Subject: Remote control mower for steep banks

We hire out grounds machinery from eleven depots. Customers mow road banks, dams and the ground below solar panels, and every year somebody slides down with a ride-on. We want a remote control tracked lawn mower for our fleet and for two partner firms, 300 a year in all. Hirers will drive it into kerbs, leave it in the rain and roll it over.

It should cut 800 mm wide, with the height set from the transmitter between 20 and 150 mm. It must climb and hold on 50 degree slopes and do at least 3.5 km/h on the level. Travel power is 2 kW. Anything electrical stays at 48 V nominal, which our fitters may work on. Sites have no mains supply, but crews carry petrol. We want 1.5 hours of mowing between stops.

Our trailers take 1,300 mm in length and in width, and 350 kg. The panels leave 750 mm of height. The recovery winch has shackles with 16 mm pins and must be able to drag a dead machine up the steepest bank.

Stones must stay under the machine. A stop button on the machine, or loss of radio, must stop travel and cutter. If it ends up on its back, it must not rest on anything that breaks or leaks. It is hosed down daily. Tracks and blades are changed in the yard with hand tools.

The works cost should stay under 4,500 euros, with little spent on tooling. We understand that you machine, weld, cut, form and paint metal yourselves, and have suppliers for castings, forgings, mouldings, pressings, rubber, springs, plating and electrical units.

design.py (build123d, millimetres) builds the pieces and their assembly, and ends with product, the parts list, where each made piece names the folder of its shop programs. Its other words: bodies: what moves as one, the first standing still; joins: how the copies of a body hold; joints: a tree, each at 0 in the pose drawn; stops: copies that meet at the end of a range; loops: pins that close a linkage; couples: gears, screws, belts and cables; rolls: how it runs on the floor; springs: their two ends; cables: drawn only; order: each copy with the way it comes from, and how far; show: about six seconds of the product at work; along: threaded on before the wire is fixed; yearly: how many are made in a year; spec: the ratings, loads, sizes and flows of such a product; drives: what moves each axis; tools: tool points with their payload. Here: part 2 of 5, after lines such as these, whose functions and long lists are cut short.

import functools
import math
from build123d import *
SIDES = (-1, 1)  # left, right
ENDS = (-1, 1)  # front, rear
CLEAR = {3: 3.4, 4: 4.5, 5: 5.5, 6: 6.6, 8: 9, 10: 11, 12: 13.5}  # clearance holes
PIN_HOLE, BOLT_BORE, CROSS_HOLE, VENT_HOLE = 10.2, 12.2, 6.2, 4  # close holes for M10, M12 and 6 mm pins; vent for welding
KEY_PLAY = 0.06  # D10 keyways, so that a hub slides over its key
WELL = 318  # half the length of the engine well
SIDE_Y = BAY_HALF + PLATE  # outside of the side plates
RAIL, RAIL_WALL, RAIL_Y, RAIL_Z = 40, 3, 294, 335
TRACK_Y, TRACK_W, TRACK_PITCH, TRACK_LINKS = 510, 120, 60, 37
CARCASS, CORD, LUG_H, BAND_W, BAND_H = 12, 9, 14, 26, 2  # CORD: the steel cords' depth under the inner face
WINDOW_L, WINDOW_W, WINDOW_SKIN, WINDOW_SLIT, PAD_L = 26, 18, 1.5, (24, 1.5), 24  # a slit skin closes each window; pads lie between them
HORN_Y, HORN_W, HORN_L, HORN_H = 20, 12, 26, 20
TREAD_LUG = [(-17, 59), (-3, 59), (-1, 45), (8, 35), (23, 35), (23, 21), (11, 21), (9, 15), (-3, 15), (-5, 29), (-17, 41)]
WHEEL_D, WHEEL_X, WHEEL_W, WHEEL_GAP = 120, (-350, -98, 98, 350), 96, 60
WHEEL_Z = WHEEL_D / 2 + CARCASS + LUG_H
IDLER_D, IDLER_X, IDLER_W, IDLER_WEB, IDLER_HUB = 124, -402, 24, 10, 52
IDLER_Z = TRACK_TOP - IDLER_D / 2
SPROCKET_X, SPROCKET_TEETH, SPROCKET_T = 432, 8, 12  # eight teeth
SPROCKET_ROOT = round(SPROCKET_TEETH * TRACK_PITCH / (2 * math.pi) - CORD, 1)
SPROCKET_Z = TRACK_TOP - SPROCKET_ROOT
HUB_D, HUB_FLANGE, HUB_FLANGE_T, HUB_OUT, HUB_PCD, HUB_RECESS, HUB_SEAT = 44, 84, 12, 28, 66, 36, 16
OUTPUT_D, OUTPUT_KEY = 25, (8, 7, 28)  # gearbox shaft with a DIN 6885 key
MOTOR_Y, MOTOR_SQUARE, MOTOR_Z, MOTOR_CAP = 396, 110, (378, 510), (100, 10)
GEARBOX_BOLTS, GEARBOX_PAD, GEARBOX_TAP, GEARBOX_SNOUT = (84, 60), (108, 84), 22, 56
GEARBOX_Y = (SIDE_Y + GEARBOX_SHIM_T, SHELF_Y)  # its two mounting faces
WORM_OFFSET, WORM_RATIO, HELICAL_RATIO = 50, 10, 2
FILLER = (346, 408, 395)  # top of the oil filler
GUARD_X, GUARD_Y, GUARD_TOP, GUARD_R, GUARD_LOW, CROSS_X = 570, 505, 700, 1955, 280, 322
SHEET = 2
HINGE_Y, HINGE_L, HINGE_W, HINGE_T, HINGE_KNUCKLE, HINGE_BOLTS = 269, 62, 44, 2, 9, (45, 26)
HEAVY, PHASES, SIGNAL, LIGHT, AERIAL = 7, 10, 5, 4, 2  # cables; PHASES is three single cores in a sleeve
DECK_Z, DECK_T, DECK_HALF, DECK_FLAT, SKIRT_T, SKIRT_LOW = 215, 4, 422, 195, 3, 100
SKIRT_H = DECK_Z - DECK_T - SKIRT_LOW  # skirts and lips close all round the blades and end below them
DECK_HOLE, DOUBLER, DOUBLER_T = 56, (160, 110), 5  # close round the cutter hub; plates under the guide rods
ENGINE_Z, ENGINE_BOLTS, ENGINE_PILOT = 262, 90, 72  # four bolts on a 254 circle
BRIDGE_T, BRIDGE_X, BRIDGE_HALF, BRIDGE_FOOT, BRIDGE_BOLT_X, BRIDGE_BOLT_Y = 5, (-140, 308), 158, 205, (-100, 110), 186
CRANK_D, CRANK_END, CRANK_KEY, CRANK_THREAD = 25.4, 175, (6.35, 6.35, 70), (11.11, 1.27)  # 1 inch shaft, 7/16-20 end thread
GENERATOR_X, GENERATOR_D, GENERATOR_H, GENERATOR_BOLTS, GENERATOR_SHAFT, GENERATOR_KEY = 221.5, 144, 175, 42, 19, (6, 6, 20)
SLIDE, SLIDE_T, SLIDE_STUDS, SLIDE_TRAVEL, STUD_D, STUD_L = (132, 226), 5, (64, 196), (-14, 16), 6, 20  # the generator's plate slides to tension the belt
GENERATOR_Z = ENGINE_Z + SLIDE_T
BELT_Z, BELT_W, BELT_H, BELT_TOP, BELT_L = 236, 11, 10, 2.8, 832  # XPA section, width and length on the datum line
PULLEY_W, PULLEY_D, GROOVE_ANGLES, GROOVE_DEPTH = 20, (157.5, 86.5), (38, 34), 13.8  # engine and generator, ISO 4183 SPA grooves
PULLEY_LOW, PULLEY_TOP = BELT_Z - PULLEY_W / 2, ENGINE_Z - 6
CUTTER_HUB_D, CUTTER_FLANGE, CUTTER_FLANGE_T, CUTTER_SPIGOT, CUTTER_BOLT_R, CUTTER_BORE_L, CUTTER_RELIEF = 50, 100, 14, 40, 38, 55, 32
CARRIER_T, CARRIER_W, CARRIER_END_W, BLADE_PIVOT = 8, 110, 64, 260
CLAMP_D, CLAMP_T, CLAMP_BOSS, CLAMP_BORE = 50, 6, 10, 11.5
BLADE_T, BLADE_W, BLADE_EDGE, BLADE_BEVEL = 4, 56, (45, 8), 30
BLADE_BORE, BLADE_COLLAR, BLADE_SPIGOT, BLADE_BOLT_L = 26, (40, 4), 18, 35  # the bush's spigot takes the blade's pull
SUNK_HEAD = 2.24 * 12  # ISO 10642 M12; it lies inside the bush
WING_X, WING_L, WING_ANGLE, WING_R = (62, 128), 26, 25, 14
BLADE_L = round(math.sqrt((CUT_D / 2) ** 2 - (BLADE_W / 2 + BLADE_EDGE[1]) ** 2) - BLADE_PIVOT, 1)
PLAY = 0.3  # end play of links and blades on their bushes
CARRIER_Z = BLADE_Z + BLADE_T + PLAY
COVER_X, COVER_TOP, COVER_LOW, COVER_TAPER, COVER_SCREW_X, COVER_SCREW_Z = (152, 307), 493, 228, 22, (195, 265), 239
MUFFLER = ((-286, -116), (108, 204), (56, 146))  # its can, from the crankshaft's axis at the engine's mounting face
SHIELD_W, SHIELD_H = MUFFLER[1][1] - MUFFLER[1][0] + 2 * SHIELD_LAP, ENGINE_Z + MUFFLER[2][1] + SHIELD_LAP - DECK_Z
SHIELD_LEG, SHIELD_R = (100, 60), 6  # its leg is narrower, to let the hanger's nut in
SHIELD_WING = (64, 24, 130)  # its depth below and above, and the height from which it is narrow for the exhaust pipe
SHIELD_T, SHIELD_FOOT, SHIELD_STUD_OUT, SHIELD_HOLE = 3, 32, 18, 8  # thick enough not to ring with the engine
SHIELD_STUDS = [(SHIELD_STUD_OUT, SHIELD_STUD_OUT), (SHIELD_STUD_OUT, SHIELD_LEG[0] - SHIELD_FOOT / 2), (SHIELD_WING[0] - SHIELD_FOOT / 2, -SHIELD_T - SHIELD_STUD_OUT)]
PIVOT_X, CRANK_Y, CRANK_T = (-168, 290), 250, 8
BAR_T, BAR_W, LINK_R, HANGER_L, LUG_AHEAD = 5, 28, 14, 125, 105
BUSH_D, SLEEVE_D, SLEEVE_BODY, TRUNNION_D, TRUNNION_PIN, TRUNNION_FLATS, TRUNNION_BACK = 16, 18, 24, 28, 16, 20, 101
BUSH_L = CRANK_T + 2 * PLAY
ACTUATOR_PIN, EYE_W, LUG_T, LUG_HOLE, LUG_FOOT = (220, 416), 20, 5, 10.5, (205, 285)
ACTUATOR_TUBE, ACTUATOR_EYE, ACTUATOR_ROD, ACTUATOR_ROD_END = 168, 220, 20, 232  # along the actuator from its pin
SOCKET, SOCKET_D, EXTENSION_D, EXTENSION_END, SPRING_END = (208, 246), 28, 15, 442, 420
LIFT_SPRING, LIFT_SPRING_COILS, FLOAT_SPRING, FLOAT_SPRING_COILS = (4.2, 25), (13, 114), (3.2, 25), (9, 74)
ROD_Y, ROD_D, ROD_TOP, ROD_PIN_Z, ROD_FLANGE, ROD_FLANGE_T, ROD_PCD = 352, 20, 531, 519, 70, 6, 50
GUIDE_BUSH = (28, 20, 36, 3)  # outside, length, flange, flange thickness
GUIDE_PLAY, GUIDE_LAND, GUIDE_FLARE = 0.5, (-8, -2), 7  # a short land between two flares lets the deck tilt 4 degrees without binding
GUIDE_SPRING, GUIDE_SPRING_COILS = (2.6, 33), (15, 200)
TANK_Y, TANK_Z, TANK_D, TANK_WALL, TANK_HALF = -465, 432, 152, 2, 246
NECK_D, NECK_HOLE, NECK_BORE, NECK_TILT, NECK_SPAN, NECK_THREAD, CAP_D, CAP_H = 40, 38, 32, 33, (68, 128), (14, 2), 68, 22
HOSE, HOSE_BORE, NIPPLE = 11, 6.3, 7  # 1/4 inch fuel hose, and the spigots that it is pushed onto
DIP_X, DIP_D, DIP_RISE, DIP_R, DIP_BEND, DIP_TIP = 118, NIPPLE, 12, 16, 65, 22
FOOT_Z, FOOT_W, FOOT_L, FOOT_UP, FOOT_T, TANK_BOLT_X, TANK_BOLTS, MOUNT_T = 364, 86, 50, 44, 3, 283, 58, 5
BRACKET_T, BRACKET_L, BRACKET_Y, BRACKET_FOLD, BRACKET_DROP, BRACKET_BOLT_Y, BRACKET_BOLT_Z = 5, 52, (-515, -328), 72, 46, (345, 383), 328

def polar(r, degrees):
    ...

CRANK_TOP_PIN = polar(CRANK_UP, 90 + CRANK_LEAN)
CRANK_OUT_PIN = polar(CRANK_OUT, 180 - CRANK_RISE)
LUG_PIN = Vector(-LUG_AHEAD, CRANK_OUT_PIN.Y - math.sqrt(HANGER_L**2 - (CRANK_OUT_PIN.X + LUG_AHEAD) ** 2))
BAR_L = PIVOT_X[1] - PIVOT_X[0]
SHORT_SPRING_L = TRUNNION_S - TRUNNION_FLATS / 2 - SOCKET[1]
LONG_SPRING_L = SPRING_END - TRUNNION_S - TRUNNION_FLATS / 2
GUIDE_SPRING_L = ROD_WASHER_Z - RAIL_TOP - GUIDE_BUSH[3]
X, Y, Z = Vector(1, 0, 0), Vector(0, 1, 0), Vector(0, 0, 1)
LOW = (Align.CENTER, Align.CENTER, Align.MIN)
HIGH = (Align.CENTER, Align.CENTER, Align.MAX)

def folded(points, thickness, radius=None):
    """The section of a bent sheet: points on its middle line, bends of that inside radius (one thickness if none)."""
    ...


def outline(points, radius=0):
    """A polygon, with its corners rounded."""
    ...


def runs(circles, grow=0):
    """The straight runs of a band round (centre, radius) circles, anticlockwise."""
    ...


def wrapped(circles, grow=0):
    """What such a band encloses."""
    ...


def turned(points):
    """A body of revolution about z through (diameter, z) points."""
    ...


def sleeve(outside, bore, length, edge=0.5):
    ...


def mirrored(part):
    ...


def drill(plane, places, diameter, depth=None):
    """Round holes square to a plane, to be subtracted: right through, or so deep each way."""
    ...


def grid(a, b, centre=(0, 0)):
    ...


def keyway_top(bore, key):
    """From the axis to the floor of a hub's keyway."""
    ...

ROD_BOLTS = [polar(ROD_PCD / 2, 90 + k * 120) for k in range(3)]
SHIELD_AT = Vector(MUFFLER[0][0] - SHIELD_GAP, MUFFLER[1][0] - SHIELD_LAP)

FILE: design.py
def make_deck_top():
    corners = [(DECK_HALF, DECK_FLAT), (DECK_FLAT, DECK_HALF), (-DECK_FLAT, DECK_HALF), (-DECK_HALF, DECK_FLAT)]
    with BuildPart() as top:
        with BuildSketch():
            add(outline(corners + [(-x, -y) for x, y in corners], 2 * SKIRT_T))
            Circle(DECK_HOLE / 2, mode=Mode.SUBTRACT)
            with Locations(*[(x, s * BRIDGE_BOLT_Y) for x in BRIDGE_BOLT_X for s in SIDES]):
                Circle(CLEAR[10] / 2, mode=Mode.SUBTRACT)
            with Locations(*[(Vector(0, ROD_Y) + p) * s for p in ROD_BOLTS for s in SIDES]):
                Circle(CLEAR[8] / 2, mode=Mode.SUBTRACT)
            with Locations(*[SHIELD_AT + Vector(p) for p in SHIELD_STUDS]):
                Circle(STUD_D / 2, mode=Mode.SUBTRACT)
        extrude(amount=-DECK_T)
    return top.part


def make_deck_skirt():
    h = SKIRT_T / 2
    far, flat = DECK_HALF - h, DECK_FLAT - h * math.tan(math.pi / 8)
    half = [(far - 0.6, flat + 0.6), (flat, far)]  # it ends at the lip's inner corner
    with BuildPart() as skirt:
        with BuildSketch():
            add(folded(half + [(-x, y) for x, y in reversed(half)], SKIRT_T))
        extrude(amount=SKIRT_H)
    return skirt.part


def make_deck_lip():
    with BuildPart() as lip:
        Box(SKIRT_T, 2 * DECK_FLAT - 2, SKIRT_H, align=HIGH)
    return lip.part


def make_deck_doubler():
    with BuildPart() as plate:
        with BuildSketch():
            RectangleRounded(*DOUBLER, 30)
            with Locations(*ROD_BOLTS):
                Circle(CLEAR[8] / 2, mode=Mode.SUBTRACT)
        extrude(amount=-DOUBLER_T)
    return plate.part


def make_deck_lug():
    low = DECK_Z - RAIL_Z - LUG_PIN.Y
    with BuildPart() as lug:
        with BuildSketch(Plane.XZ) as shape:
            add(outline([(-22, low), (22, low), (LINK_R + 1, LINK_R + 2), (-LINK_R - 1, LINK_R + 2)]))
            fillet(shape.vertices().group_by(Axis.Y)[-1], 10)
            Circle(LUG_HOLE / 2, mode=Mode.SUBTRACT)
        extrude(amount=CRANK_T / 2, both=True)
    return lug.part


def make_engine_bridge():
    h, web, top = BRIDGE_T / 2, BRIDGE_HALF - BRIDGE_T / 2, ENGINE_Z - DECK_Z - BRIDGE_T / 2
    with BuildPart() as bridge:
        with BuildSketch(Plane.YZ.offset(BRIDGE_X[0])):
            add(folded([(-BRIDGE_FOOT, h), (-web, h), (-web, top), (web, top), (web, h), (BRIDGE_FOOT, h)], BRIDGE_T))
        extrude(amount=BRIDGE_X[1] - BRIDGE_X[0])
        with BuildSketch():
            Circle(ENGINE_PILOT / 2)
            with Locations(*grid(2 * ENGINE_BOLTS, 2 * ENGINE_BOLTS), *[(x, s * BRIDGE_BOLT_Y) for x in BRIDGE_BOLT_X for s in SIDES]):
                Circle(CLEAR[10] / 2)
            with Locations((GENERATOR_X + sum(SLIDE_TRAVEL) / 2, 0)):  # the generator lifts out with its pulley
                window = 2 * GENERATOR_BOLTS + 22
                RectangleRounded(window + SLIDE_TRAVEL[1] - SLIDE_TRAVEL[0], window, 10)
            with Locations(*grid(*SLIDE_STUDS, (GENERATOR_X, 0))):
                Circle(STUD_D / 2)
        extrude(amount=2 * top, mode=Mode.SUBTRACT)
        add(drill(Plane.XZ, [(x, COVER_SCREW_Z - DECK_Z) for x in COVER_SCREW_X], 5), mode=Mode.SUBTRACT)  # M5
    return bridge.part


def make_generator_plate():
    with BuildPart() as plate:
        with BuildSketch():
            RectangleRounded(*SLIDE, 8)
            Circle(15, mode=Mode.SUBTRACT)
            with Locations(*grid(2 * GENERATOR_BOLTS, 2 * GENERATOR_BOLTS)):
                Circle(CLEAR[8] / 2, mode=Mode.SUBTRACT)
            with Locations(*grid(*SLIDE_STUDS, (-sum(SLIDE_TRAVEL) / 2, 0))):
                SlotCenterToCenter(SLIDE_TRAVEL[1] - SLIDE_TRAVEL[0], CLEAR[STUD_D], mode=Mode.SUBTRACT)
        extrude(amount=SLIDE_T)
    return plate.part


def make_generator_cover():
    wall, knee = BRIDGE_HALF + SHEET / 2, COVER_TOP - 3 * SHEET
    with BuildPart() as cover:
        with BuildSketch(Plane.YZ.offset(COVER_X[0])):
            add(folded([(-wall, knee), (-wall, COVER_TOP - SHEET / 2), (wall, COVER_TOP - SHEET / 2), (wall, knee)], SHEET))
        extrude(amount=COVER_X[1] - COVER_X[0])
        with BuildSketch(Plane.XZ.offset(-wall), Plane.XZ.offset(wall)):
            add(outline([(COVER_X[0], knee), (COVER_X[0] + COVER_TAPER, COVER_LOW), (COVER_X[1] - COVER_TAPER, COVER_LOW), (COVER_X[1], knee)]))
            with Locations(*[(x, COVER_SCREW_Z) for x in COVER_SCREW_X]):
                Circle(CLEAR[5] / 2, mode=Mode.SUBTRACT)
        extrude(amount=SHEET / 2, both=True)
    return cover.part


def make_heat_shield():
    """Bright sheet between the muffler and the battery box. The origin is on the deck, inside the corner of its face and the wing that braces it."""
    h, knee, (leg, waist), (root, tip, neck) = SHIELD_T / 2, 3 * SHIELD_T, SHIELD_LEG, SHIELD_WING
    with BuildPart() as shield:
        with BuildSketch(Plane.XY.offset(knee)):
            add(folded([(knee, -h), (-h, -h), (-h, knee)], SHIELD_T))
        extrude(amount=SHIELD_H - knee)
        with BuildSketch(Plane.YZ) as face:
            add(outline([(knee, knee), (leg, knee), (leg, waist), (SHIELD_W, waist + SHIELD_W - leg), (SHIELD_W, SHIELD_H), (knee, SHIELD_H)]))
            fillet(face.vertices().filter_by(lambda v: v.X > knee and v.Y > knee), SHIELD_R)
        extrude(amount=-SHIELD_T)
        with BuildSketch(Plane.XZ) as wing:
            add(outline([(knee, knee), (root, knee), (root, waist), (tip, neck), (tip, SHIELD_H), (knee, SHIELD_H)]))
            fillet(wing.vertices().filter_by(lambda v: v.X > knee and v.Y > knee), SHIELD_R)
        extrude(amount=SHIELD_T)
        with BuildSketch(Plane.XZ.offset(-leg)):  # the face's foot
            add(folded([(-h, knee), (-h, h), (SHIELD_FOOT, h)], SHIELD_T))
        extrude(amount=leg - knee)
        with BuildSketch(Plane.YZ.offset(root)):  # the wing's foot
            add(folded([(-h, knee), (-h, h), (-SHIELD_T - SHIELD_FOOT, h)], SHIELD_T))
        extrude(amount=-SHIELD_FOOT)
        add(drill(Plane.XY, SHIELD_STUDS, SHIELD_HOLE), mode=Mode.SUBTRACT)
    return shield.part


def groove_half(angle, depth):
    """Half the width of a V groove, so deep under the rim."""
    return BELT_W / 2 + (BELT_TOP - depth) * math.tan(math.radians(angle / 2))


def pulley(pitch, angle, bore, key, boss):
    """A one-groove pulley from z = 0, with a boss that bears on the shaft's shoulder."""
    rim, mid, high = pitch + 2 * BELT_TOP, PULLEY_W / 2, PULLEY_TOP - PULLEY_LOW
    root, mouth, floor = rim - 2 * GROOVE_DEPTH, groove_half(angle, 0), groove_half(angle, GROOVE_DEPTH)
    with BuildPart() as wheel:
        add(turned([(bore, 0), (rim, 0), (rim, mid - mouth), (root, mid - floor), (root, mid + floor), (rim, mid + mouth), (rim, PULLEY_W), (boss, PULLEY_W), (boss, high - 1), (boss - 2, high), (bore + 1, high), (bore, high - 0.5)]))
        Box(keyway_top(bore, key), key[0] + KEY_PLAY, 100, align=(Align.MIN, Align.CENTER, Align.CENTER), mode=Mode.SUBTRACT)
    return wheel.part

def make_engine_pulley():
    return pulley(PULLEY_D[0], GROOVE_ANGLES[0], CRANK_D, CRANK_KEY, CUTTER_HUB_D)


def make_generator_pulley():
    return pulley(PULLEY_D[1], GROOVE_ANGLES[1], GENERATOR_SHAFT, GENERATOR_KEY, 38)


def make_cutter_hub():
    top, spigot = PULLEY_LOW - CARRIER_Z - CARRIER_T, 1 - CARRIER_T
    with BuildPart() as hub:
        add(turned([(CRANK_D, top - CUTTER_BORE_L), (CUTTER_RELIEF, top - CUTTER_BORE_L), (CUTTER_RELIEF, spigot), (CUTTER_SPIGOT - 1.6, spigot), (CUTTER_SPIGOT, spigot + 0.8), (CUTTER_SPIGOT, 0), (CUTTER_FLANGE, 0), (CUTTER_FLANGE, CUTTER_FLANGE_T), (CUTTER_HUB_D + 8, CUTTER_FLANGE_T), (CUTTER_HUB_D, CUTTER_FLANGE_T + 4), (CUTTER_HUB_D, top - 1), (CUTTER_HUB_D - 2, top), (CRANK_D + 1, top), (CRANK_D, top - 0.5)]))
        Box(keyway_top(CRANK_D, CRANK_KEY), CRANK_KEY[0] + KEY_PLAY, 300, align=(Align.MIN, Align.CENTER, Align.CENTER), mode=Mode.SUBTRACT)
        add(drill(Plane.XY, [(e * CUTTER_BOLT_R, 0) for e in ENDS], 10), mode=Mode.SUBTRACT)  # M10
    return hub.part


def make_blade_carrier():
    with BuildPart() as carrier:
        with BuildSketch():
            end = BLADE_PIVOT + CARRIER_END_W / 2 - 4
            half = [(CUTTER_FLANGE / 2, -CARRIER_W / 2), (end, -CARRIER_END_W / 2 + 2), (end, CARRIER_END_W / 2 - 2), (CUTTER_FLANGE / 2, CARRIER_W / 2)]
            add(outline(half + [(-x, -y) for x, y in half], 26))
            Circle(CUTTER_SPIGOT / 2 + 0.15, mode=Mode.SUBTRACT)
            for reach, size in ((CUTTER_BOLT_R, CLEAR[10]), (BLADE_PIVOT, BLADE_SPIGOT)):
                with Locations(*[(e * reach, 0) for e in ENDS]):
                    Circle(size / 2, mode=Mode.SUBTRACT)
        extrude(amount=CARRIER_T)
    return carrier.part


def make_clamp_washer():
    """Its boss enters the hub, so that only the rim over the carrier can bend."""
    boss, bore = CUTTER_RELIEF - 0.4, CLAMP_BORE
    return turned([(bore, -CLAMP_BOSS), (boss - 2, -CLAMP_BOSS), (boss, 1 - CLAMP_BOSS), (boss, 0), (CLAMP_D, 0), (CLAMP_D, CLAMP_T - 1), (CLAMP_D - 2, CLAMP_T), (bore, CLAMP_T)])


def blade_blank():
    """The blade with its wing raised, before the edge is ground. It leads with -y."""
    half, edge = BLADE_W / 2, -BLADE_W / 2 - BLADE_EDGE[1]
    with BuildPart() as blade:
        with BuildSketch() as shape:
            add(outline([(-half, -half), (BLADE_EDGE[0] - 8, -half), (BLADE_EDGE[0], edge), (BLADE_L, edge), (BLADE_L, half), (-half, half)]))
            fillet(shape.vertices().group_by(Axis.X)[0], half - 4)
            Circle(BLADE_BORE / 2 + 0.15, mode=Mode.SUBTRACT)
        extrude(amount=BLADE_T)
        with BuildSketch(Plane.YZ.offset(WING_X[0])):
            root = Vector(half + 5, BLADE_T / 2)
            add(folded([(half, BLADE_T / 2), root, root + polar(WING_L, WING_ANGLE)], BLADE_T, WING_R))
        extrude(amount=WING_X[1] - WING_X[0])
    return blade.part


def make_blade():
    edge = -BLADE_W / 2 - BLADE_EDGE[1]
    with BuildPart() as blade:
        add(blade_blank())
        split(bisect_by=Plane((0, edge, 0), z_dir=(0, math.sin(math.radians(BLADE_BEVEL)), -math.cos(math.radians(BLADE_BEVEL)))))
    return blade.part


def make_blade_bush():
    (collar, thick), spigot = BLADE_COLLAR, BLADE_SPIGOT - 0.06
    shoulder = thick + BLADE_T + 2 * PLAY
    top = shoulder + CARRIER_T - 0.5
    return turned([(SUNK_HEAD, 0), (collar - 3, 0), (collar, 1.5), (collar, thick), (BLADE_BORE, thick), (BLADE_BORE, shoulder - 0.4), (BLADE_BORE - 0.8, shoulder), (spigot, shoulder), (spigot, top - 0.5), (spigot - 1, top), (BOLT_BORE, top), (BOLT_BORE, (SUNK_HEAD - BOLT_BORE) / 2)])


# ---------------------------------------------------------------- lift
def make_bell_crank():
    pins = [(Vector(0, 0), SLEEVE_D / 2 + 9), (CRANK_TOP_PIN, LINK_R + 1), (CRANK_OUT_PIN, LINK_R)]
    corners = [p for p, _ in pins]
    with BuildPart() as crank:
        with BuildSketch(Plane.XZ):
            add(wrapped(pins))
            centre = sum(corners, Vector()) / 3
            add(outline([centre + (p - centre) * 0.66 for p in corners], 6), mode=Mode.SUBTRACT)
            for (p, _), size in zip(pins, (SLEEVE_D, BUSH_D, PIN_HOLE)):
                with Locations(p):
                    Circle(size / 2, mode=Mode.SUBTRACT)
        extrude(amount=CRANK_T / 2, both=True)
    return crank.part


def link(length, width, thickness, holes):
    with BuildPart() as bar:
        with BuildSketch(Plane.XZ):
            with Locations((length / 2, 0)):
                SlotCenterToCenter(length, width)
            for x, size in holes:
                with Locations((x, 0)):
                    Circle(size / 2, mode=Mode.SUBTRACT)
        extrude(amount=thickness / 2, both=True)
    return bar.part


def make_link_bar():
    return link(BAR_L, BAR_W, BAR_T, [(0, PIN_HOLE), (TRUNNION_BACK, TRUNNION_PIN), (BAR_L, PIN_HOLE)])


def make_hanger():
    return link(HANGER_L, 2 * LINK_R, CRANK_T, [(0, BUSH_D), (HANGER_L, BUSH_D)])


def make_pivot_bush():
    return sleeve(BUSH_D - 0.08, PIN_HOLE, BUSH_L, 0.3)


def make_pivot_sleeve():
    body, journal = RAIL_Y - RAIL / 2 - CRANK_Y + BUSH_L / 2, SLEEVE_D - 0.08
    return turned([(BOLT_BORE, 0), (journal - 0.8, 0), (journal, 0.4), (journal, BUSH_L), (SLEEVE_BODY, BUSH_L), (SLEEVE_BODY, body - 0.5), (SLEEVE_BODY - 1, body), (BOLT_BORE, body)])


BARS_IN, BARS_OUT = CRANK_Y - BUSH_L / 2 - BAR_T, CRANK_Y + BUSH_L / 2 + BAR_T
TRUNNION_NUT = BARS_IN - PLAY - RAIL_Y  # shoulder for the washer, from the cross hole
TRUNNION_HEAD = (BARS_OUT + PLAY - RAIL_Y, 15)
TRUNNION_THREAD = 21
RELIEF_D, RELIEF_W, WASHER_LAND = 9.4, 3.15, 1.5


def stud(tip, shoulder):
    """An M12 end as (diameter, z) from the tip: the thread, its relief and a land that centres the washer."""
    way = math.copysign(1, shoulder - tip)
    land, end = shoulder - way * WASHER_LAND, shoulder - way * (WASHER_LAND + RELIEF_W)
    return [(0, tip), (9.6, tip), (12, tip + way * 1.2), (12, end), (RELIEF_D, end), (RELIEF_D, land), (12, land), (12, shoulder)]


def make_trunnion():
    tip, pin = TRUNNION_NUT - TRUNNION_THREAD, TRUNNION_PIN - 0.08
    with BuildPart() as trunnion:
        add(turned([*stud(tip, TRUNNION_NUT), (pin - 0.8, TRUNNION_NUT), (pin, TRUNNION_NUT + 0.4), (pin, TRUNNION_HEAD[0]), (TRUNNION_D, TRUNNION_HEAD[0]), (TRUNNION_D, TRUNNION_HEAD[1] - 1), (TRUNNION_D - 2, TRUNNION_HEAD[1]), (0, TRUNNION_HEAD[1])]))
        with Locations(*[(e * (TRUNNION_FLATS / 2 + 5), 0, -TRUNNION_HEAD[1]) for e in ENDS]):  # seats for the springs
            Box(10, 2 * TRUNNION_D, 3 * TRUNNION_HEAD[1], align=LOW, mode=Mode.SUBTRACT)
        add(drill(Plane.YZ, [(0, 0)], EXTENSION_D + 0.5), mode=Mode.SUBTRACT)
    return trunnion.part


SOCKET_DEPTH = ACTUATOR_ROD_END - SOCKET[0] + 0.5


def make_rod_extension():
    """Its z runs along the actuator from the mouth of the socket."""
    socket, end = SOCKET[1] - SOCKET[0], EXTENSION_END - SOCKET[0]
    with BuildPart() as rod:
        add(turned([(0, SOCKET_DEPTH), (ACTUATOR_ROD + 0.1, SOCKET_DEPTH), (ACTUATOR_ROD + 0.1, 0.5), (ACTUATOR_ROD + 1.1, 0), (SOCKET_D - 1, 0), (SOCKET_D, 0.5), (SOCKET_D, socket), (EXTENSION_D, socket), (EXTENSION_D, SPRING_END - SOCKET[0]), *reversed(stud(end, SPRING_END - SOCKET[0]))]))
        add(drill(Plane.YZ, [(0, ACTUATOR_EYE - SOCKET[0])], CROSS_HOLE), mode=Mode.SUBTRACT)
    return rod.part


def coil(spring, length):
    wire, outside = spring
    return sleeve(outside, outside - 2 * wire, length, 0)


def make_lift_spring():
    return coil(LIFT_SPRING, LONG_SPRING_L)


def make_float_spring():
    return coil(FLOAT_SPRING, SHORT_SPRING_L)


def make_guide_spring():
    return coil(GUIDE_SPRING, GUIDE_SPRING_L)


def make_guide_rod():
    top = ROD_TOP - DECK_Z - 1
    with BuildPart() as rod:
        add(turned([(0, 0), (ROD_D, 0), (ROD_D, top - 1), (ROD_D - 2, top), (0, top)]))
        add(drill(Plane.YZ, [(0, ROD_PIN_Z - DECK_Z - 1)], CROSS_HOLE), mode=Mode.SUBTRACT)
    return rod.part


def make_rod_flange():
    with BuildPart() as flange:
        add(sleeve(ROD_FLANGE, ROD_D + 0.2, ROD_FLANGE_T, 0))
        add(drill(Plane.XY, ROD_BOLTS, CLEAR[8]), mode=Mode.SUBTRACT)
    return flange.part


def make_guide_bush():
    outside, length, flange, thick = GUIDE_BUSH
    seat, bore, low, flare = outside + 0.05, ROD_D + GUIDE_PLAY, thick - length, 2 * math.tan(math.radians(GUIDE_FLARE))
    return turned([(bore + flare * (GUIDE_LAND[0] - low), low), (seat - 1, low), (seat, low + 1), (seat, 0), (flange, 0), (flange, thick), (bore + flare * (thick - GUIDE_LAND[1]), thick), (bore, GUIDE_LAND[1]), (bore, GUIDE_LAND[0])])


# ---------------------------------------------------------------- fuel tank
NECK_WAY = Vector(0, -math.sin(math.radians(NECK_TILT)), math.cos(math.radians(NECK_TILT)))


def make_tank_shell():
    with BuildPart() as shell:
        with BuildSketch(Plane.YZ):
            Circle(TANK_D / 2)
            Circle(TANK_D / 2 - TANK_WALL, mode=Mode.SUBTRACT)
        extrude(amount=TANK_HALF, both=True)
        add(drill(Plane(NECK_WAY * TANK_D / 2, z_dir=NECK_WAY), [(0, 0)], NECK_HOLE, 20), mode=Mode.SUBTRACT)
        add(drill(Plane.XY.offset(TANK_D / 2), [(DIP_X, 0)], DIP_D + 0.2, 20), mode=Mode.SUBTRACT)
    return shell.part


def make_tank_end():
    with BuildPart() as end:
        Cylinder(TANK_D / 2, TANK_WALL, align=LOW)
    return end.part


def make_tank_foot():
    with BuildPart() as foot:
        with BuildSketch(Plane.XZ):
            add(folded([(FOOT_T / 2, FOOT_UP), (FOOT_T / 2, FOOT_T / 2), (FOOT_L, FOOT_T / 2)], FOOT_T))
        extrude(amount=FOOT_W / 2, both=True)
        fillet(foot.edges().filter_by(Axis.Z).group_by(Axis.X)[-1], 6)
        with BuildSketch():
            with Locations(*[(TANK_BOLT_X - TANK_HALF - TANK_WALL - 5, s * TANK_BOLTS / 2) for s in SIDES]):
                SlotOverall(CLEAR[8] + 12, CLEAR[8])
        extrude(amount=FOOT_T, mode=Mode.SUBTRACT)
    return foot.part


def make_tank_neck():
    top, shoulder, spigot = NECK_SPAN[1] - NECK_SPAN[0], TANK_D / 2 - NECK_SPAN[0], NECK_HOLE - 0.15
    return turned([(NECK_BORE, 0), (spigot - 1, 0), (spigot, 0.5), (spigot, shoulder), (NECK_D, shoulder), (NECK_D, top - 1.5), (NECK_D - 3, top), (NECK_BORE, top)])


DIP_L = TANK_D - TANK_WALL - 4 + DIP_RISE
DIP_WAY = Vector(0, math.sin(math.radians(DIP_BEND)), math.cos(math.radians(DIP_BEND)))
DIP_END = Vector(0, DIP_R * (1 - DIP_WAY.Z), DIP_L + DIP_R * DIP_WAY.Y) + DIP_WAY * DIP_TIP


def make_dip_pipe():
    with BuildPart() as tube:
        with BuildLine() as path:
            rise = Line((0, 0, 0), (0, 0, DIP_L))
            bend = TangentArc(rise @ 1, DIP_END - DIP_WAY * DIP_TIP, tangent=(0, 0, 1))
            Line(bend @ 1, DIP_END)
        with BuildSketch():
            Circle(DIP_D / 2)
            Circle(DIP_D / 2 - 1, mode=Mode.SUBTRACT)
        sweep(path=path.wire())
    return tube.part


def make_front_tank_bracket():
    """The origin is on the bulkhead, level with the bracket's top."""
    h, inner, fold = BRACKET_T / 2, BRACKET_Y[1], BRACKET_Y[1] - BRACKET_FOLD
    root = 3 * BRACKET_T
    with BuildPart() as bracket:
        with BuildSketch(Plane.XZ.offset(-inner)):
            add(folded([(h, -BRACKET_DROP), (h, -h), (BRACKET_L + 1, -h)], BRACKET_T, 1.5 * BRACKET_T))
        extrude(amount=inner - BRACKET_Y[0] + 1)
        with BuildSketch(Plane.XY.offset(1)) as shape:
            add(outline([(root, inner), (-1, inner), (-1, fold), (root, fold), (root, BRACKET_Y[0]), (BRACKET_L, BRACKET_Y[0]), (BRACKET_L, inner - 24)]))
            fillet(shape.vertices().filter_by(lambda v: v.X > root or v.Y < fold), 4)
            with Locations(*[(WELL - TANK_BOLT_X, TANK_Y + s * TANK_BOLTS / 2) for s in SIDES]):
                Circle(CLEAR[8] / 2, mode=Mode.SUBTRACT)
            with Locations((WELL - TANK_BOLT_X + 2, fold + 26)):
                SlotOverall(26, 11, rotation=90, mode=Mode.SUBTRACT)
        extrude(amount=-2 * BRACKET_DROP, mode=Mode.INTERSECT)
        add(drill(Plane.YZ, [(-y, BRACKET_BOLT_Z - FOOT_Z + MOUNT_T) for y in BRACKET_BOLT_Y], CLEAR[8]), mode=Mode.SUBTRACT)
    return bracket.part


def make_rear_tank_bracket():
    return mirrored(make_front_tank_bracket())


def make_tank_mount():
    return sleeve(26, CLEAR[8], MOUNT_T, 0)


# ---------------------------------------------------------------- bought units
def block(x, y, z, radius=0, axis=Axis.Z, edge=0):
    """A box between (from, to) limits, rounded along one axis and, by edge, round its top."""
    with BuildPart() as box:
        with Locations((sum(x) / 2, sum(y) / 2, sum(z) / 2)):
            Box(abs(x[1] - x[0]), abs(y[1] - y[0]), abs(z[1] - z[0]))
        if radius:
            fillet(box.edges().filter_by(axis), radius)
        if edge:
            fillet(box.edges().group_by(Axis.Z)[-1], edge)
    return box.part


def peg(start, end, diameter):
    way = Vector(end) - Vector(start)
    return Solid.make_cylinder(diameter / 2, way.length, Plane(start, z_dir=way))


def lobed(diameter, height, lobes, scallop):
    """A hand knob standing on z = 0."""
    with BuildPart() as knob:
        Cylinder(diameter / 2, height, align=LOW)
        chamfer(knob.edges().group_by(Axis.Z)[-1], height / 8)
        with PolarLocations(diameter / 2 + 0.55 * scallop, lobes):
            Cylinder(scallop, height, align=LOW, mode=Mode.SUBTRACT)
    return knob.part


TRACK_WHEELS = [(Vector(SPROCKET_X, SPROCKET_Z), SPROCKET_ROOT), (Vector(IDLER_X, IDLER_Z), IDLER_D / 2), (Vector(WHEEL_X[0], WHEEL_Z), WHEEL_D / 2), (Vector(WHEEL_X[-1], WHEEL_Z), WHEEL_D / 2)]


def track_stations(offset):
    """A frame on the track's inner face at each link: x along the cords, z outward."""
    lines, legs = runs(TRACK_WHEELS, CORD), []
    for (a, b), (c, _) in zip(lines, lines[1:] + lines[:1]):
        legs += [Edge.make_line(a, b), Edge.make_tangent_arc(b, b - a, c)]
    pitch, frames = sum(leg.length for leg in legs) / TRACK_LINKS, []
    for k in range(TRACK_LINKS):
        s, i = (k + offset) * pitch, 0
        while s > legs[i].length:
            s, i = s - legs[i].length, i + 1
        point, way = legs[i] @ (s / legs[i].length), legs[i] % (s / legs[i].length)
        out = Vector(way.Y, -way.X)
        frames.append(Location(Plane(point - out * CORD, x_dir=way, z_dir=out)))
    return frames


def make_track():
    """Drawn in the side view; z is across the track."""
    with BuildPart() as pitch:
        with BuildSketch(Plane.XY.offset(CARCASS - 6)):
            add(outline(TREAD_LUG))
        extrude(amount=LUG_H + 6, taper=5)
        split(bisect_by=Plane((0, TRACK_W / 2, CARCASS + 4), z_dir=(0, -3, -4)))  # the lugs slope down to the edge
        with BuildSketch(Plane.XZ.offset(-HORN_Y)):
            add(outline([(-HORN_L / 2, 3), (-HORN_L / 5, -HORN_H), (HORN_L / 5, -HORN_H), (HORN_L / 2, 3)]))
        extrude(amount=HORN_W / 2, both=True)
        mirror(about=Plane.XZ)
        with BuildSketch(Plane.XY.offset(CARCASS - 2)):  # the pad over the core bar
            Rectangle(PAD_L, BAND_W - 2)
        extrude(amount=2 * BAND_H + 2, taper=10)
    with BuildPart() as window:
        with Locations((0, 0, CARCASS + BAND_H - WINDOW_SKIN)):
            Box(WINDOW_L, WINDOW_W, 2 * CARCASS, align=HIGH)
        with BuildSketch(Plane.XY.offset(CARCASS)):
            for turn in (-35, 35):
                Rectangle(*WINDOW_SLIT, rotation=turn)
        extrude(amount=2 * BAND_H)
    with BuildPart() as track:
        for grow, width in ((CARCASS, TRACK_W), (CARCASS + BAND_H, BAND_W)):
            with BuildSketch():
                add(wrapped(TRACK_WHEELS, grow))
                add(wrapped(TRACK_WHEELS), mode=Mode.SUBTRACT)
            extrude(amount=width / 2, both=True)
        with Locations(*track_stations(0.5)):
            add(pitch.part)
        with Locations(*track_stations(0)):
            add(window.part, mode=Mode.SUBTRACT)
        Box(2 * GUARD_X, LUG_H, 2 * TRACK_W, align=(Align.CENTER, Align.MAX, Align.CENTER), mode=Mode.SUBTRACT)  # the lugs flatten on the ground
    return track.part


# The gearmotor: x and z from the output axis, y from the machine's middle
GEAR_Z, MOTOR_FOOT = (124, 140), MOTOR_Z[0] - SPROCKET_Z
MOTOR_SCREWS, MOTOR_FLANGE_T = grid(90, 90), 10
GEARBOX_HOLES = grid(*GEARBOX_BOLTS)
GEARBOX_FACES = ((GEARBOX_Y[0], GEARBOX_Y[0] + GEARBOX_TAP), (GEARBOX_Y[1], GEARBOX_Y[1] - GEARBOX_TAP))  # mouth and end of their tapped holes
OUTPUT_JOURNAL = (SIDE_Y + 22 - TRACK_Y, -SPROCKET_T / 2 - HUB_FLANGE_T)


def make_gearbox_housing_right():
    y, worm, filler = MOTOR_Y, -WORM_OFFSET, Vector(FILLER) - Vector(SPROCKET_X, 0, SPROCKET_Z)
    with BuildPart() as housing:
        add(peg((0, y - 38, 0), (0, y + 38, 0), 124))
        add(peg((0, GEARBOX_Y[0], 0), (0, y, 0), 72))
        add(peg((0, y, 0), (0, TRACK_Y - 46, 0), GEARBOX_SNOUT))
        for face in GEARBOX_FACES:
            add(block((-GEARBOX_PAD[0] / 2, GEARBOX_PAD[0] / 2), face, (-GEARBOX_PAD[1] / 2, GEARBOX_PAD[1] / 2), 10, Axis.Y))
        add(block((worm - 34, 40), (y - 38, y + 38), (-56, 116), 14))
        for x in (-22, 10):  # ribs
            add(block((x, x + 7), (y - 44, y + 44), (56, 116)))
        with BuildSketch(Plane.XY.offset(114)):  # the helical stage
            with Locations((worm / 2, y)):
                SlotCenterToCenter(WORM_OFFSET, 88)
        extrude(amount=36)
        for z, size in ((150, 98), (172, 92)):  # lobed flanges of the motor adapter
            with BuildSketch(Plane((0, y, z))):
                Circle(size / 2)
                with PolarLocations(size / 2 + 4, 4, start_angle=45):
                    Circle(11)
            extrude(amount=12)
        add(peg((0, y, 150), (0, y, MOTOR_FOOT - 5), 78))
        add(block((-MOTOR_SQUARE / 2, MOTOR_SQUARE / 2), (y - MOTOR_SQUARE / 2, y + MOTOR_SQUARE / 2), (MOTOR_FOOT - 12, MOTOR_FOOT), 10))
        add(peg((filler.X, filler.Y, 70), filler - Vector(0, 0, 20), 20))
        add(peg((0, y - 30, 0), (0, y + 30, 0), 84), mode=Mode.SUBTRACT)
        add(peg((0, TRACK_Y + OUTPUT_JOURNAL[0], 0), (0, TRACK_Y, 0), 30.1), mode=Mode.SUBTRACT)
        add(peg((worm, y, -36), (worm, y, 90), 30), mode=Mode.SUBTRACT)
        add(peg((worm, y, -50), (worm, y, GEAR_Z[0]), 17.1), mode=Mode.SUBTRACT)
        add(peg((0, y, GEAR_Z[0]), (0, y, MOTOR_FOOT), 19.1), mode=Mode.SUBTRACT)
        with BuildSketch(Plane.XY.offset(GEAR_Z[0] - 2)):
            with Locations((worm / 2, y)):
                SlotCenterToCenter(WORM_OFFSET, 74)
        extrude(amount=22, mode=Mode.SUBTRACT)
        for mouth, _ in GEARBOX_FACES:
            add(drill(Plane.XZ.offset(-mouth), GEARBOX_HOLES, 10, GEARBOX_TAP), mode=Mode.SUBTRACT)
        add(drill(Plane((0, y, MOTOR_FOOT)), MOTOR_SCREWS, 8, 13), mode=Mode.SUBTRACT)
    return housing.part


def make_gearbox_housing_left():
    return mirrored(make_gearbox_housing_right())


def make_oil_filler_cap():
    with BuildPart() as cap:
        for z, flats, high in ((-20, 26, 10), (-6, 17, 6)):
            with BuildSketch(Plane.XY.offset(z)):
                RegularPolygon(flats / 2, 6, major_radius=False)
            extrude(amount=high)
        add(peg((0, 0, -10), (0, 0, -6), 26))
    return cap.part


def keyseat(shaft, key, z):
    """The room of a round-ended key, on the +x side of a shaft along z."""
    with BuildPart() as seat:
        with BuildSketch(Plane((shaft / 2 - 0.55 * key[1], 0, z), x_dir=(0, 0, 1), z_dir=(1, 0, 0))):
            SlotOverall(key[2], key[0])
        extrude(amount=key[1])
    return seat.part


OUTPUT_KEY_Z, CRANK_KEY_Z, GENERATOR_KEY_Z = -1, (PULLEY_TOP + CRANK_END) / 2, (PULLEY_TOP + PULLEY_LOW) / 2


def make_worm_wheel():
    """With the output shaft; z runs outward from the track's middle."""
    wheel, (inner, shoulder), end = MOTOR_Y - TRACK_Y, OUTPUT_JOURNAL, HUB_SEAT - 0.5
    with BuildPart() as shaft:
        add(turned([(0, inner + 0.1), (30, inner + 0.1), (30, wheel - 29.9), (44, wheel - 29.9), (44, wheel - 14), (76, wheel - 14), (76, wheel + 14), (44, wheel + 14), (44, wheel + 29.9), (30, wheel + 29.9), (30, shoulder), (OUTPUT_D - 0.02, shoulder), (OUTPUT_D - 0.02, end - 1), (OUTPUT_D - 2, end), (10, end), (10, end - 28), (0, end - 28)]))
        add(keyseat(OUTPUT_D, OUTPUT_KEY, OUTPUT_KEY_Z), mode=Mode.SUBTRACT)
    return shaft.part


def make_worm_shaft():
    return turned([(0, -49.9), (17, -49.9), (17, -35.9), (23, -35.9), (23, 89.9), (17, 89.9), (17, GEAR_Z[0]), (66, GEAR_Z[0]), (66, GEAR_Z[1]), (0, GEAR_Z[1])])


def make_motor_rotor():
    low, high = GEAR_Z[0] - MOTOR_FOOT, GEAR_Z[1] - MOTOR_FOOT + 3.9
    return turned([(0, low), (33, low), (33, high), (19, high), (19, 18), (56, 18), (56, 88), (19, 88), (19, 129.9), (0, 129.9)])


def make_motor_case():
    half, high = MOTOR_SQUARE / 2, MOTOR_Z[1] - MOTOR_Z[0]
    with BuildPart() as case:
        add(block((-half, half), (-half, half), (0, high), 10))
        with BuildSketch(Plane.XY.offset(MOTOR_FLANGE_T)):
            with Locations(*grid(100, 100)):  # hollow corners over the flange screws
                RectangleRounded(28, 28, 8)
            with PolarLocations(half, 4):  # cooling fins
                with Locations(*[(0, s * v) for s in SIDES for v in (14, 19.5, 25, 30.5)]):
                    Rectangle(9, 3)
        extrude(amount=high - MOTOR_FLANGE_T - 16, mode=Mode.SUBTRACT)
        with BuildSketch(Plane.XY.offset(high - 16)):
            with Locations(*grid(116, 116)):
                Circle(26)
        extrude(amount=16, mode=Mode.SUBTRACT)
        with BuildSketch(Plane.XY.offset(high)):  # end cover with its cable nose
            Circle(MOTOR_CAP[0] / 2)
            with Locations((half - 8, 0)):
                Rectangle(36, 38)
        extrude(amount=MOTOR_CAP[1], taper=4)
        add(block((half - 1, half + 10), (-19, 19), (high - 18, high)))
        with PolarLocations(56, 4, start_angle=27):
            with Locations((0, 0, high)):
                Cylinder(4.2, 4, align=LOW)
        with Locations((0, 0, high + MOTOR_CAP[1])):
            Cylinder(19, 1, mode=Mode.SUBTRACT)
        add(peg((0, 0, 12), (0, 0, 120), 94), mode=Mode.SUBTRACT)
        add(peg((0, 0, 0), (0, 0, 130), 19.1), mode=Mode.SUBTRACT)
        add(drill(Plane.XY, MOTOR_SCREWS, CLEAR[8], MOTOR_FLANGE_T), mode=Mode.SUBTRACT)
    return case.part


def make_motor_stator():
    with BuildPart() as stator:
        add(turned([(57.5, 18), (62, 18), (62, 13), (86, 13), (86, 18), (94, 18), (94, 88), (86, 88), (86, 94), (62, 94), (62, 88), (57.5, 88)]))
    return stator.part


def make_motor_brake():
    return turned([(19.4, 98), (80, 98), (80, 104), (84, 104), (84, 120), (19.4, 120)])


# The engine: from the crankshaft's axis at the mounting face; the cylinder points forward
SHROUD_LOW, SHROUD_TOP, GRILLE_R = 178, 303, 96
# x, half width, top, corner radius
SHROUD_ROWS = [(-270, 90, 244, 14), (-240, 98, 264, 16), (-180, 108, 281, 18), (-110, 118, 289, 18), (-40, 126, 291, 18), (30, 127, 291, 18), (80, 126, 290, 18), (112, 116, 287, 18), (133, 84, 282, 16)]
AIR_BOX = ((-254, -64), (-206, -128), (150, 274))
AIR_KNOBS = ((-195, -167), (-107, -167))
GRILLE_SCREWS = [polar(GRILLE_R - 16, 120 * k - 10) for k in range(3)]
DIPSTICK, STARTER, FUEL_PUMP = (72, 152), (-28, 150), (70, 252)
BLISTER_ROWS = [(SHROUD_LOW, 134, 52), (236, 132, 50), (258, 124, 44), (272, 110, 32)]  # over the starter's pinion: z, y, radius
SHROUD_BOSS, AIR_BOX_EAR, EXHAUST = (-104, 126, 196), (-53, -136, 214), (-266, 182)
STARTER_STUD = Vector(STARTER[0], STARTER[1] + 46, 80)
OIL_TUBE = 24
TIE_Z, TIE_W, TIE_T, TIE_HEAD = 108, 4.8, 1.3, (8, 5.6, 7.9)  # a tie holds the starter's lead behind the oil filler tube
TIE_LEAD = Vector((OIL_TUBE + HEAVY) / 2, 0)

def make_crankcase():
    with BuildPart() as case:
        add(block((-114, 114), (-114, 114), (0, 26), 24))
        add(block((-104, 108), (-104, 104), (26, SHROUD_LOW), 42))
        add(block((-110, 114), (-110, 110), (62, 74), 44))  # the sump's joint
        for x in (-44, -4, 36):
            add(block((x, x + 6), (-111, 111), (26, 150)))
        add(peg((0, 0, -BRIDGE_T), (0, 0, 0), ENGINE_PILOT - 0.6))
        add(peg((-226, -14, 118), (-100, -14, 118), 100))
        for k in range(12):  # cooling fins
            add(block((-222 + 9 * k, -219 + 9 * k), (-80, 52), (58, SHROUD_LOW - 1), 14, Axis.X))
        add(block((-271, -226), (-84, 56), (60, SHROUD_LOW - 1), 12, Axis.X))
        add(peg((-248, 50, 100), (-248, 108, 100), 30))  # exhaust port
        add(peg((-248, -80, 163), (-248, AIR_BOX[1][1], 163), 24))  # inlet
        add(block((STARTER[0] - 26, STARTER[0] + 26), (100, STARTER[1] + 10), (46, 58), 8))
        add(block((10, DIPSTICK[0] + 14), (100, DIPSTICK[1] + 14), (30, 58), 10))
        add(peg((0, 0, 16), (0, 0, 164), 180), mode=Mode.SUBTRACT)
        add(peg((-214, -14, 118), (-60, -14, 118), 92), mode=Mode.SUBTRACT)
        add(drill(Plane.XY, [(0, 0)], 35.1), mode=Mode.SUBTRACT)
        add(drill(Plane.XY, grid(2 * ENGINE_BOLTS, 2 * ENGINE_BOLTS), 10, 24), mode=Mode.SUBTRACT)
    return case.part


def make_crankshaft():
    end, shoulder, shaft = CRANK_END - ENGINE_Z, PULLEY_TOP - ENGINE_Z, CRANK_D - 0.02
    with BuildPart() as crank:
        add(turned([(0, end + 40), (CRANK_THREAD[0], end + 40), (CRANK_THREAD[0], end), (shaft - 2, end), (shaft, end + 1), (shaft, shoulder), (35, shoulder), (35, 16.1), (50, 16.1), (50, 80), (140, 80), (140, 163.9), (35, 163.9), (35, 186), (184, 186), (184, 244), (40, 244), (40, 270), (0, 270)]))
        with BuildSketch(Plane.XY.offset(244)):  # the flywheel's cooling fan
            with PolarLocations(66, 18):
                Rectangle(48, 3, rotation=20)
        extrude(amount=48)
        add(keyseat(CRANK_D, CRANK_KEY, CRANK_KEY_Z - ENGINE_Z), mode=Mode.SUBTRACT)
    return crank.part


def make_engine_shroud():
    with BuildPart() as shroud:
        for rows in (SHROUD_ROWS, [(x + 6, half - 34, top + 6, 6) for x, half, top, _ in SHROUD_ROWS[:5]]):  # the hood and its raised panel
            for x, half, top, radius in rows:
                with BuildSketch(Plane.YZ.offset(x)) as section:
                    add(outline([(-half, SHROUD_LOW - radius), (half, SHROUD_LOW - radius), (half, top), (-half, top)]))
                    fillet(section.vertices().group_by(Axis.Y)[-1], radius)
            loft()
        add(turned([(0, 262), (246, 262), (246, 288), (236, 297), (224, SHROUD_TOP), (0, SHROUD_TOP)]))
        for z, y, radius in BLISTER_ROWS:
            with BuildSketch(Plane((STARTER[0], y, z))):
                Circle(radius)
        loft()
        add(peg(Vector(SHROUD_BOSS) - Y * 16, SHROUD_BOSS, 18))
        split(bisect_by=Plane.XY.offset(SHROUD_LOW))
        add(drill(Plane.XY, [(0, 0)], 2 * GRILLE_R), mode=Mode.SUBTRACT)
    return shroud.part


def make_fan_ring():
    r = 2 * GRILLE_R
    return turned([(r, SHROUD_TOP), (r + 30, SHROUD_TOP), (r + 28, SHROUD_TOP + 5), (r + 20, SHROUD_TOP + 8), (r + 4, SHROUD_TOP + 8), (r, SHROUD_TOP + 6)])


def make_engine_grille():
    with BuildPart() as grille:
        with BuildSketch(Plane.XY.offset(SHROUD_TOP)):
            for r in range(GRILLE_R, 34, -8):
                Circle(r)
                Circle(r - 3, mode=Mode.SUBTRACT)
            with PolarLocations((GRILLE_R + 22) / 2, 16):
                Rectangle(GRILLE_R - 24, 2.6)
            with Locations(*GRILLE_SCREWS):
                Circle(11)
        extrude(amount=5)
        with Locations(*[point + Z * (SHROUD_TOP + 5) for point in GRILLE_SCREWS]):  # sunk screw heads
            Cylinder(6.5, 3, align=HIGH, mode=Mode.SUBTRACT)
            Cylinder(4, 3, align=HIGH)
        add(turned([(0, SHROUD_TOP), (56, SHROUD_TOP), (56, SHROUD_TOP + 6), (50, SHROUD_TOP + 8), (0, SHROUD_TOP + 8)]))
    return grille.part


def make_valve_cover():
    with BuildPart() as cover:
        add(block((-279, -271), (-82, 40), (62, 206), 20, Axis.X))
        add(block((-295, -279), (-70, 28), (74, 194), 18, Axis.X))
        fillet(cover.edges().group_by(Axis.X)[0], 6)
        for y, z in grid(106, 128, (-21, 134)):
            add(peg((-287, y, z), (-275, y, z), 12))
    return cover.part


def make_air_cleaner():
    x, y, z = AIR_BOX
    with BuildPart() as box:
        add(block(x, y, z, 20))
        chamfer(box.edges().group_by(Axis.Z)[-1], 9)
        fillet(box.edges().group_by(Axis.Z)[0], 8)
        with BuildSketch(Plane.XY.offset(z[1])):
            with Locations(((AIR_KNOBS[0][0] + AIR_KNOBS[1][0]) / 2, AIR_KNOBS[0][1])):
                SlotCenterToCenter(AIR_KNOBS[1][0] - AIR_KNOBS[0][0], 42)
        extrude(amount=3)
        with Locations(*[(u, v, z[1] + 3) for u, v in AIR_KNOBS]):
            add(lobed(36, 14, 6, 6))
        u, v, w = AIR_BOX_EAR
        add(block((x[1] - 22, u + 9), (v, y[1]), (w - 10, w + 10), 8, Axis.Y))
    return box.part


def make_carburettor():
    """With the throttle and choke plate, on the crankcase's left."""
    with BuildPart() as carb:
        add(block((-50, 104), (-116, -111), (96, 172), 8, Axis.Y))
        add(peg((-62, -144, 158), (20, -144, 158), 34))
        add(block((-36, 4), (-162, -114), (126, 176), 6))
        add(peg((-16, -142, 92), (-16, -142, 130), 44))  # float bowl
        add(peg((-16, -144, 176), (-16, -144, 196), 16))
        add(block((24, 112), (-168, -114), (138, 142), 6))
        add(block((50, 98), (-162, -130), (142, 170), 5))
        add(peg((46, -146, 178), (104, -146, 178), 22))
        add(block((14, 128), (-184, -166), (140, 143)))  # throttle lever
        add(block((118, 134), (-190, -164), (136, 150), 3))
        add(peg((-62, -150, 192), (34, -150, 192), 3))  # the governor's link and arm
        add(block((28, 38), (-152, -148), (140, 198), 3, Axis.Y))
    return carb.part


PUMP_INLET, FILTER_AT, FILTER_WAY = Vector(FUEL_PUMP[0] + 40, -142, FUEL_PUMP[1]), Vector(184, -186, 500), Vector(0.55, -0.85, 0).normalized()
PULSE_NIPPLE = Vector(FUEL_PUMP[0] + 28, -155, FUEL_PUMP[1] - 18)


def make_fuel_pump():
    x, z = FUEL_PUMP
    with BuildPart() as pump:
        add(peg((x, -127.2, z), (x, -150, z), 54))
        add(peg((x, -150, z), (x, -160, z), 30))
        add(block((x - 26, x - 4), (-140, -127.2), (z, z + 42), 9, Axis.Y))
        add(peg((x - 15, -140, z + 32), (x - 15, -146, z + 32), 12))
        add(peg((x, -142, z), PUMP_INLET, NIPPLE))
        add(peg((x, -142, z), (x - 24, -142, z - 30), 9))
        add(peg((x + 8, -155, z - 6), PULSE_NIPPLE, NIPPLE))
    return pump.part


def make_muffler():
    """In its wire guard."""
    x, y, z = MUFFLER
    with BuildPart() as muffler:
        add(block(x, y, z, 22, Axis.X))
        for u, wide, high in ((-228, 12, 2), (-198, 3, 4), (-168, 12, 2)):  # the seam between two ribs
            add(block((u - wide / 2, u + wide / 2), (y[0], y[1] + high), (z[0] - high, z[1] + high), 22 + high, Axis.X))
        add(peg((*EXHAUST, z[1] - 10), (*EXHAUST, z[1] + 6), 26))  # it blows upward, away from the deck
        add(peg((*EXHAUST, z[1] - 10), (*EXHAUST, z[1] + 6), 23), mode=Mode.SUBTRACT)
        with BuildSketch(*[Plane((u, sum(y) / 2 + 4, sum(z) / 2), x_dir=(0, 1, 0), z_dir=(1, 0, 0)) for u in range(x[0] - 8, x[1], 42)]):
            RectangleRounded(y[1] - y[0] + 8, z[1] - z[0] + 22, 14)
            RectangleRounded(y[1] - y[0] + 2, z[1] - z[0] + 16, 11, mode=Mode.SUBTRACT)
        extrude(amount=3)
        for v, w in [(v, z[1] + 11) for v in range(y[0] + 16, y[1], 18)] + [(y[1] + 8, w) for w in range(z[0] + 10, z[1], 24)]:
            add(block((x[0] - 10, x[1] - 4), (v - 1.4, v + 1.4), (w - 1.4, w + 1.4)))
    return muffler.part


def make_starter():
    x, y = STARTER
    with BuildPart() as starter:
        add(peg((x, y, 58), (x, y, 168), 68))
        add(peg((x, y, 168), (x, y, SHROUD_LOW), 72))
        add(peg((x, y, 80), STARTER_STUD, 8))
        add(block((12, 50), (126, 166), (58, 152), 4))  # the engine's own charging regulator
        for k in range(5):
            add(block((14 + 8 * k, 17 + 8 * k), (160, 174), (92, 152)))
        add(block((x, 14), (150, 160), (58, 80)))
        add(block((48, DIPSTICK[0]), (146, 158), (58, 80)))
        add(peg((*DIPSTICK, 58), (*DIPSTICK, 256), OIL_TUBE))  # oil filler tube
    return starter.part


def make_dipstick():
    return lobed(42, 17, 14, 2.5)


def make_engine_screw():
    """The flanged head of an M6 screw."""
    with BuildPart() as head:
        add(hexagon(8, 6))
        Cylinder(6.5, 1.2, align=LOW)
    return head.part


def make_generator_case():
    half = GENERATOR_BOLTS + 12
    with BuildPart() as case:
        add(block((-half, half), (-half, half), (0, 18), 10))
        add(turned([(0, 18), (GENERATOR_D - 20, 18), (GENERATOR_D, 28), (GENERATOR_D, GENERATOR_H - 12), (GENERATOR_D - 24, GENERATOR_H), (0, GENERATOR_H)]))
        with PolarLocations(GENERATOR_D / 2, 24):
            with Locations((0, 0, GENERATOR_H / 2 + 8)):
                Box(10, 7, GENERATOR_H - 60, mode=Mode.SUBTRACT)
        add(block((-24, 24), (-50, -6), (GENERATOR_H, GENERATOR_H + 20), 5))  # terminal box
        add(peg((0, 0, 30), (0, 0, GENERATOR_H - 25), 91), mode=Mode.SUBTRACT)
        add(peg((0, 0, 0), (0, 0, GENERATOR_H - 8), 25.1), mode=Mode.SUBTRACT)
        add(drill(Plane.XY, grid(2 * GENERATOR_BOLTS, 2 * GENERATOR_BOLTS), 8, 18), mode=Mode.SUBTRACT)
    return case.part


def make_generator_rotor():
    end, shoulder, shaft = PULLEY_LOW + 0.5 - GENERATOR_Z, PULLEY_TOP - GENERATOR_Z, GENERATOR_SHAFT - 0.02
    with BuildPart() as rotor:
        add(turned([(0, end + 22), (8, end + 22), (8, end), (shaft - 2, end), (shaft, end + 1), (shaft, shoulder), (25, shoulder), (25, 30.1), (90, 30.1), (90, GENERATOR_H - 25.1), (25, GENERATOR_H - 25.1), (25, GENERATOR_H - 9), (0, GENERATOR_H - 9)]))
        add(keyseat(GENERATOR_SHAFT, GENERATOR_KEY, GENERATOR_KEY_Z - GENERATOR_Z), mode=Mode.SUBTRACT)
    return rotor.part


def make_belt():
    pulleys = [(Vector(0, 0), PULLEY_D[0] / 2), (Vector(GENERATOR_X, 0), PULLEY_D[1] / 2)]
    (a, b), top, low = runs(pulleys)[0], groove_half(min(GROOVE_ANGLES), 0), groove_half(max(GROOVE_ANGLES), BELT_H)
    with BuildPart() as belt:
        with BuildSketch(Plane(a, x_dir=a.normalized(), z_dir=b - a)):
            add(outline([(BELT_TOP, -top), (BELT_TOP, top), (0, BELT_W / 2), (BELT_TOP - BELT_H, low), (BELT_TOP - BELT_H, -low), (0, -BELT_W / 2)]))
        sweep(path=wrapped(pulleys).wire())
    return belt.part


# The actuator: z from its rear pin toward the rod, the motor at +x
ACTUATOR_MOTOR = 41
ACTUATOR_LEAD, ACTUATOR_SCREWS = Vector(ACTUATOR_MOTOR + 27, 0, 40), grid(ACTUATOR_MOTOR + 8, 34, (ACTUATOR_MOTOR / 2, 0))


def make_actuator_housing():
    with BuildPart() as housing:
        add(peg((0, -EYE_W / 2, 0), (0, EYE_W / 2, 0), 24))
        add(block((-12, 12), (-EYE_W / 2, EYE_W / 2), (0, 22)))
        with BuildSketch(Plane((ACTUATOR_MOTOR / 2, 0, 22))):
            SlotCenterToCenter(ACTUATOR_MOTOR, 43)
        extrude(amount=28)
        add(block((-18, 18), (-17, 17), (50, ACTUATOR_TUBE), 6))
        for s in SIDES:
            add(block((-3, 3), (s * 15, s * 18), (52, ACTUATOR_TUBE - 6)), mode=Mode.SUBTRACT)
        with BuildSketch(Plane((ACTUATOR_MOTOR / 2, 0, 30))):  # the seam of the gear cover
            SlotCenterToCenter(ACTUATOR_MOTOR, 45)
            SlotCenterToCenter(ACTUATOR_MOTOR, 41.5, mode=Mode.SUBTRACT)
        extrude(amount=0.8, mode=Mode.SUBTRACT)
        add(peg(ACTUATOR_LEAD - X * 10, ACTUATOR_LEAD, 9))
        add(peg((ACTUATOR_MOTOR, 0, 50), (ACTUATOR_MOTOR, 0, 144), 40))
        add(peg((0, 0, 30), (0, 0, ACTUATOR_TUBE), ACTUATOR_ROD + 0.1), mode=Mode.SUBTRACT)
        add(drill(Plane.XZ, [(0, 0)], 10.1), mode=Mode.SUBTRACT)
    return housing.part


def make_actuator_motor_cap():
    return turned([(0, 144), (40, 144), (40, 149), (36, 151), (14, 151), (14, 154), (0, 154)])


def make_actuator_screw():
    return turned([(0, 0), (5.6, 0), (5.6, 1.2), (3.4, 2.4), (0, 2.4)])


def make_actuator_rod():
    with BuildPart() as rod:
        add(peg((0, 0, 68), (0, 0, ACTUATOR_ROD_END), ACTUATOR_ROD))
        add(drill(Plane.YZ, [(0, ACTUATOR_EYE)], CROSS_HOLE), mode=Mode.SUBTRACT)
    return rod.part


def make_fuel_cap():
    thread = NECK_THREAD[0]
    with BuildPart() as cap:
        with Locations((0, 0, -thread)):
            add(lobed(CAP_D, CAP_H, 6, 9))
        with BuildSketch(Plane.XY.offset(CAP_H - thread)):
            Circle(CAP_D / 2 - 8)
            Circle(CAP_D / 2 - 11, mode=Mode.SUBTRACT)
        extrude(amount=-1.5, mode=Mode.SUBTRACT)
        Cylinder(NECK_D / 2, thread, align=HIGH, mode=Mode.SUBTRACT)
    return cap.part


def make_cap_vent():
    z = CAP_H - NECK_THREAD[0]
    return turned([(0, z), (15, z), (15, z + 2), (12, z + 3.5), (0, z + 3.5)])


def make_fuel_filter():
    return turned([(0, -24), (7, -24), (7, -12), (26, -9), (26, -3), (36, -3), (36, 4), (30, 4), (28, 10), (7, 13), (7, 24), (0, 24)])


def make_pump_hose():
    """From the pump's inlet to the filter, pushed 10 onto each nipple."""
    pump, out = PUMP_INLET + Vector(0, 0, ENGINE_Z), FILTER_AT - FILTER_WAY * 25
    with BuildPart() as hose:
        with BuildLine() as path:
            Line(pump - Vector(10, 0), pump + Vector(1, 0))
            Spline(pump + Vector(1, 0), out, tangents=((1, 0, 0), FILTER_WAY))
            Line(out, out + FILTER_WAY * 11)
        with BuildSketch(Plane(pump - Vector(10, 0), z_dir=(1, 0, 0))):
            Circle(HOSE / 2)
            Circle(HOSE_BORE / 2, mode=Mode.SUBTRACT)
        sweep(path=path.wire())
    return hose.part


def hinge_leaf(side, knuckles):
    """The backs lie on z = 0 and the pin runs along y."""
    step, r = HINGE_L / 5, HINGE_KNUCKLE / 2
    with BuildPart() as leaf:
        add(block((side * (r + 0.3), side * HINGE_W / 2), (-HINGE_L / 2, HINGE_L / 2), (0, HINGE_T), 1))
        for k in knuckles:
            y = (-HINGE_L / 2 + k * step + 0.1, -HINGE_L / 2 + (k + 1) * step - 0.1)
            add(peg((0, y[0], r), (0, y[1], r), HINGE_KNUCKLE))
            add(block((0, side * (r + 2)), y, (0, HINGE_T)))
        add(peg((0, -HINGE_L / 2, r), (0, HINGE_L / 2, r), 5 if side < 0 else 5.1), mode=Mode.ADD if side < 0 else Mode.SUBTRACT)
        add(drill(Plane.XY, [(side * HINGE_BOLTS[1] / 2, k * HINGE_BOLTS[0] / 2) for k in (-1, 0, 1)], CLEAR[5]), mode=Mode.SUBTRACT)
    return leaf.part


def make_hinge_fixed_leaf():
    return hinge_leaf(-1, (0, 2, 4))


def make_hinge_moving_leaf():
    return hinge_leaf(1, (1, 3))


# The toggle latch 75 x 25: its back on z = 0, the lever's pivot above x = 0, the bail toward +x
LATCH_T, LATCH_WIRE, LATCH_LEVER_W, LATCH_PIVOT, LATCH_BAIL, LATCH_EYE = 1.2, 3, 17, 8.4, (-7, 6), 6.6
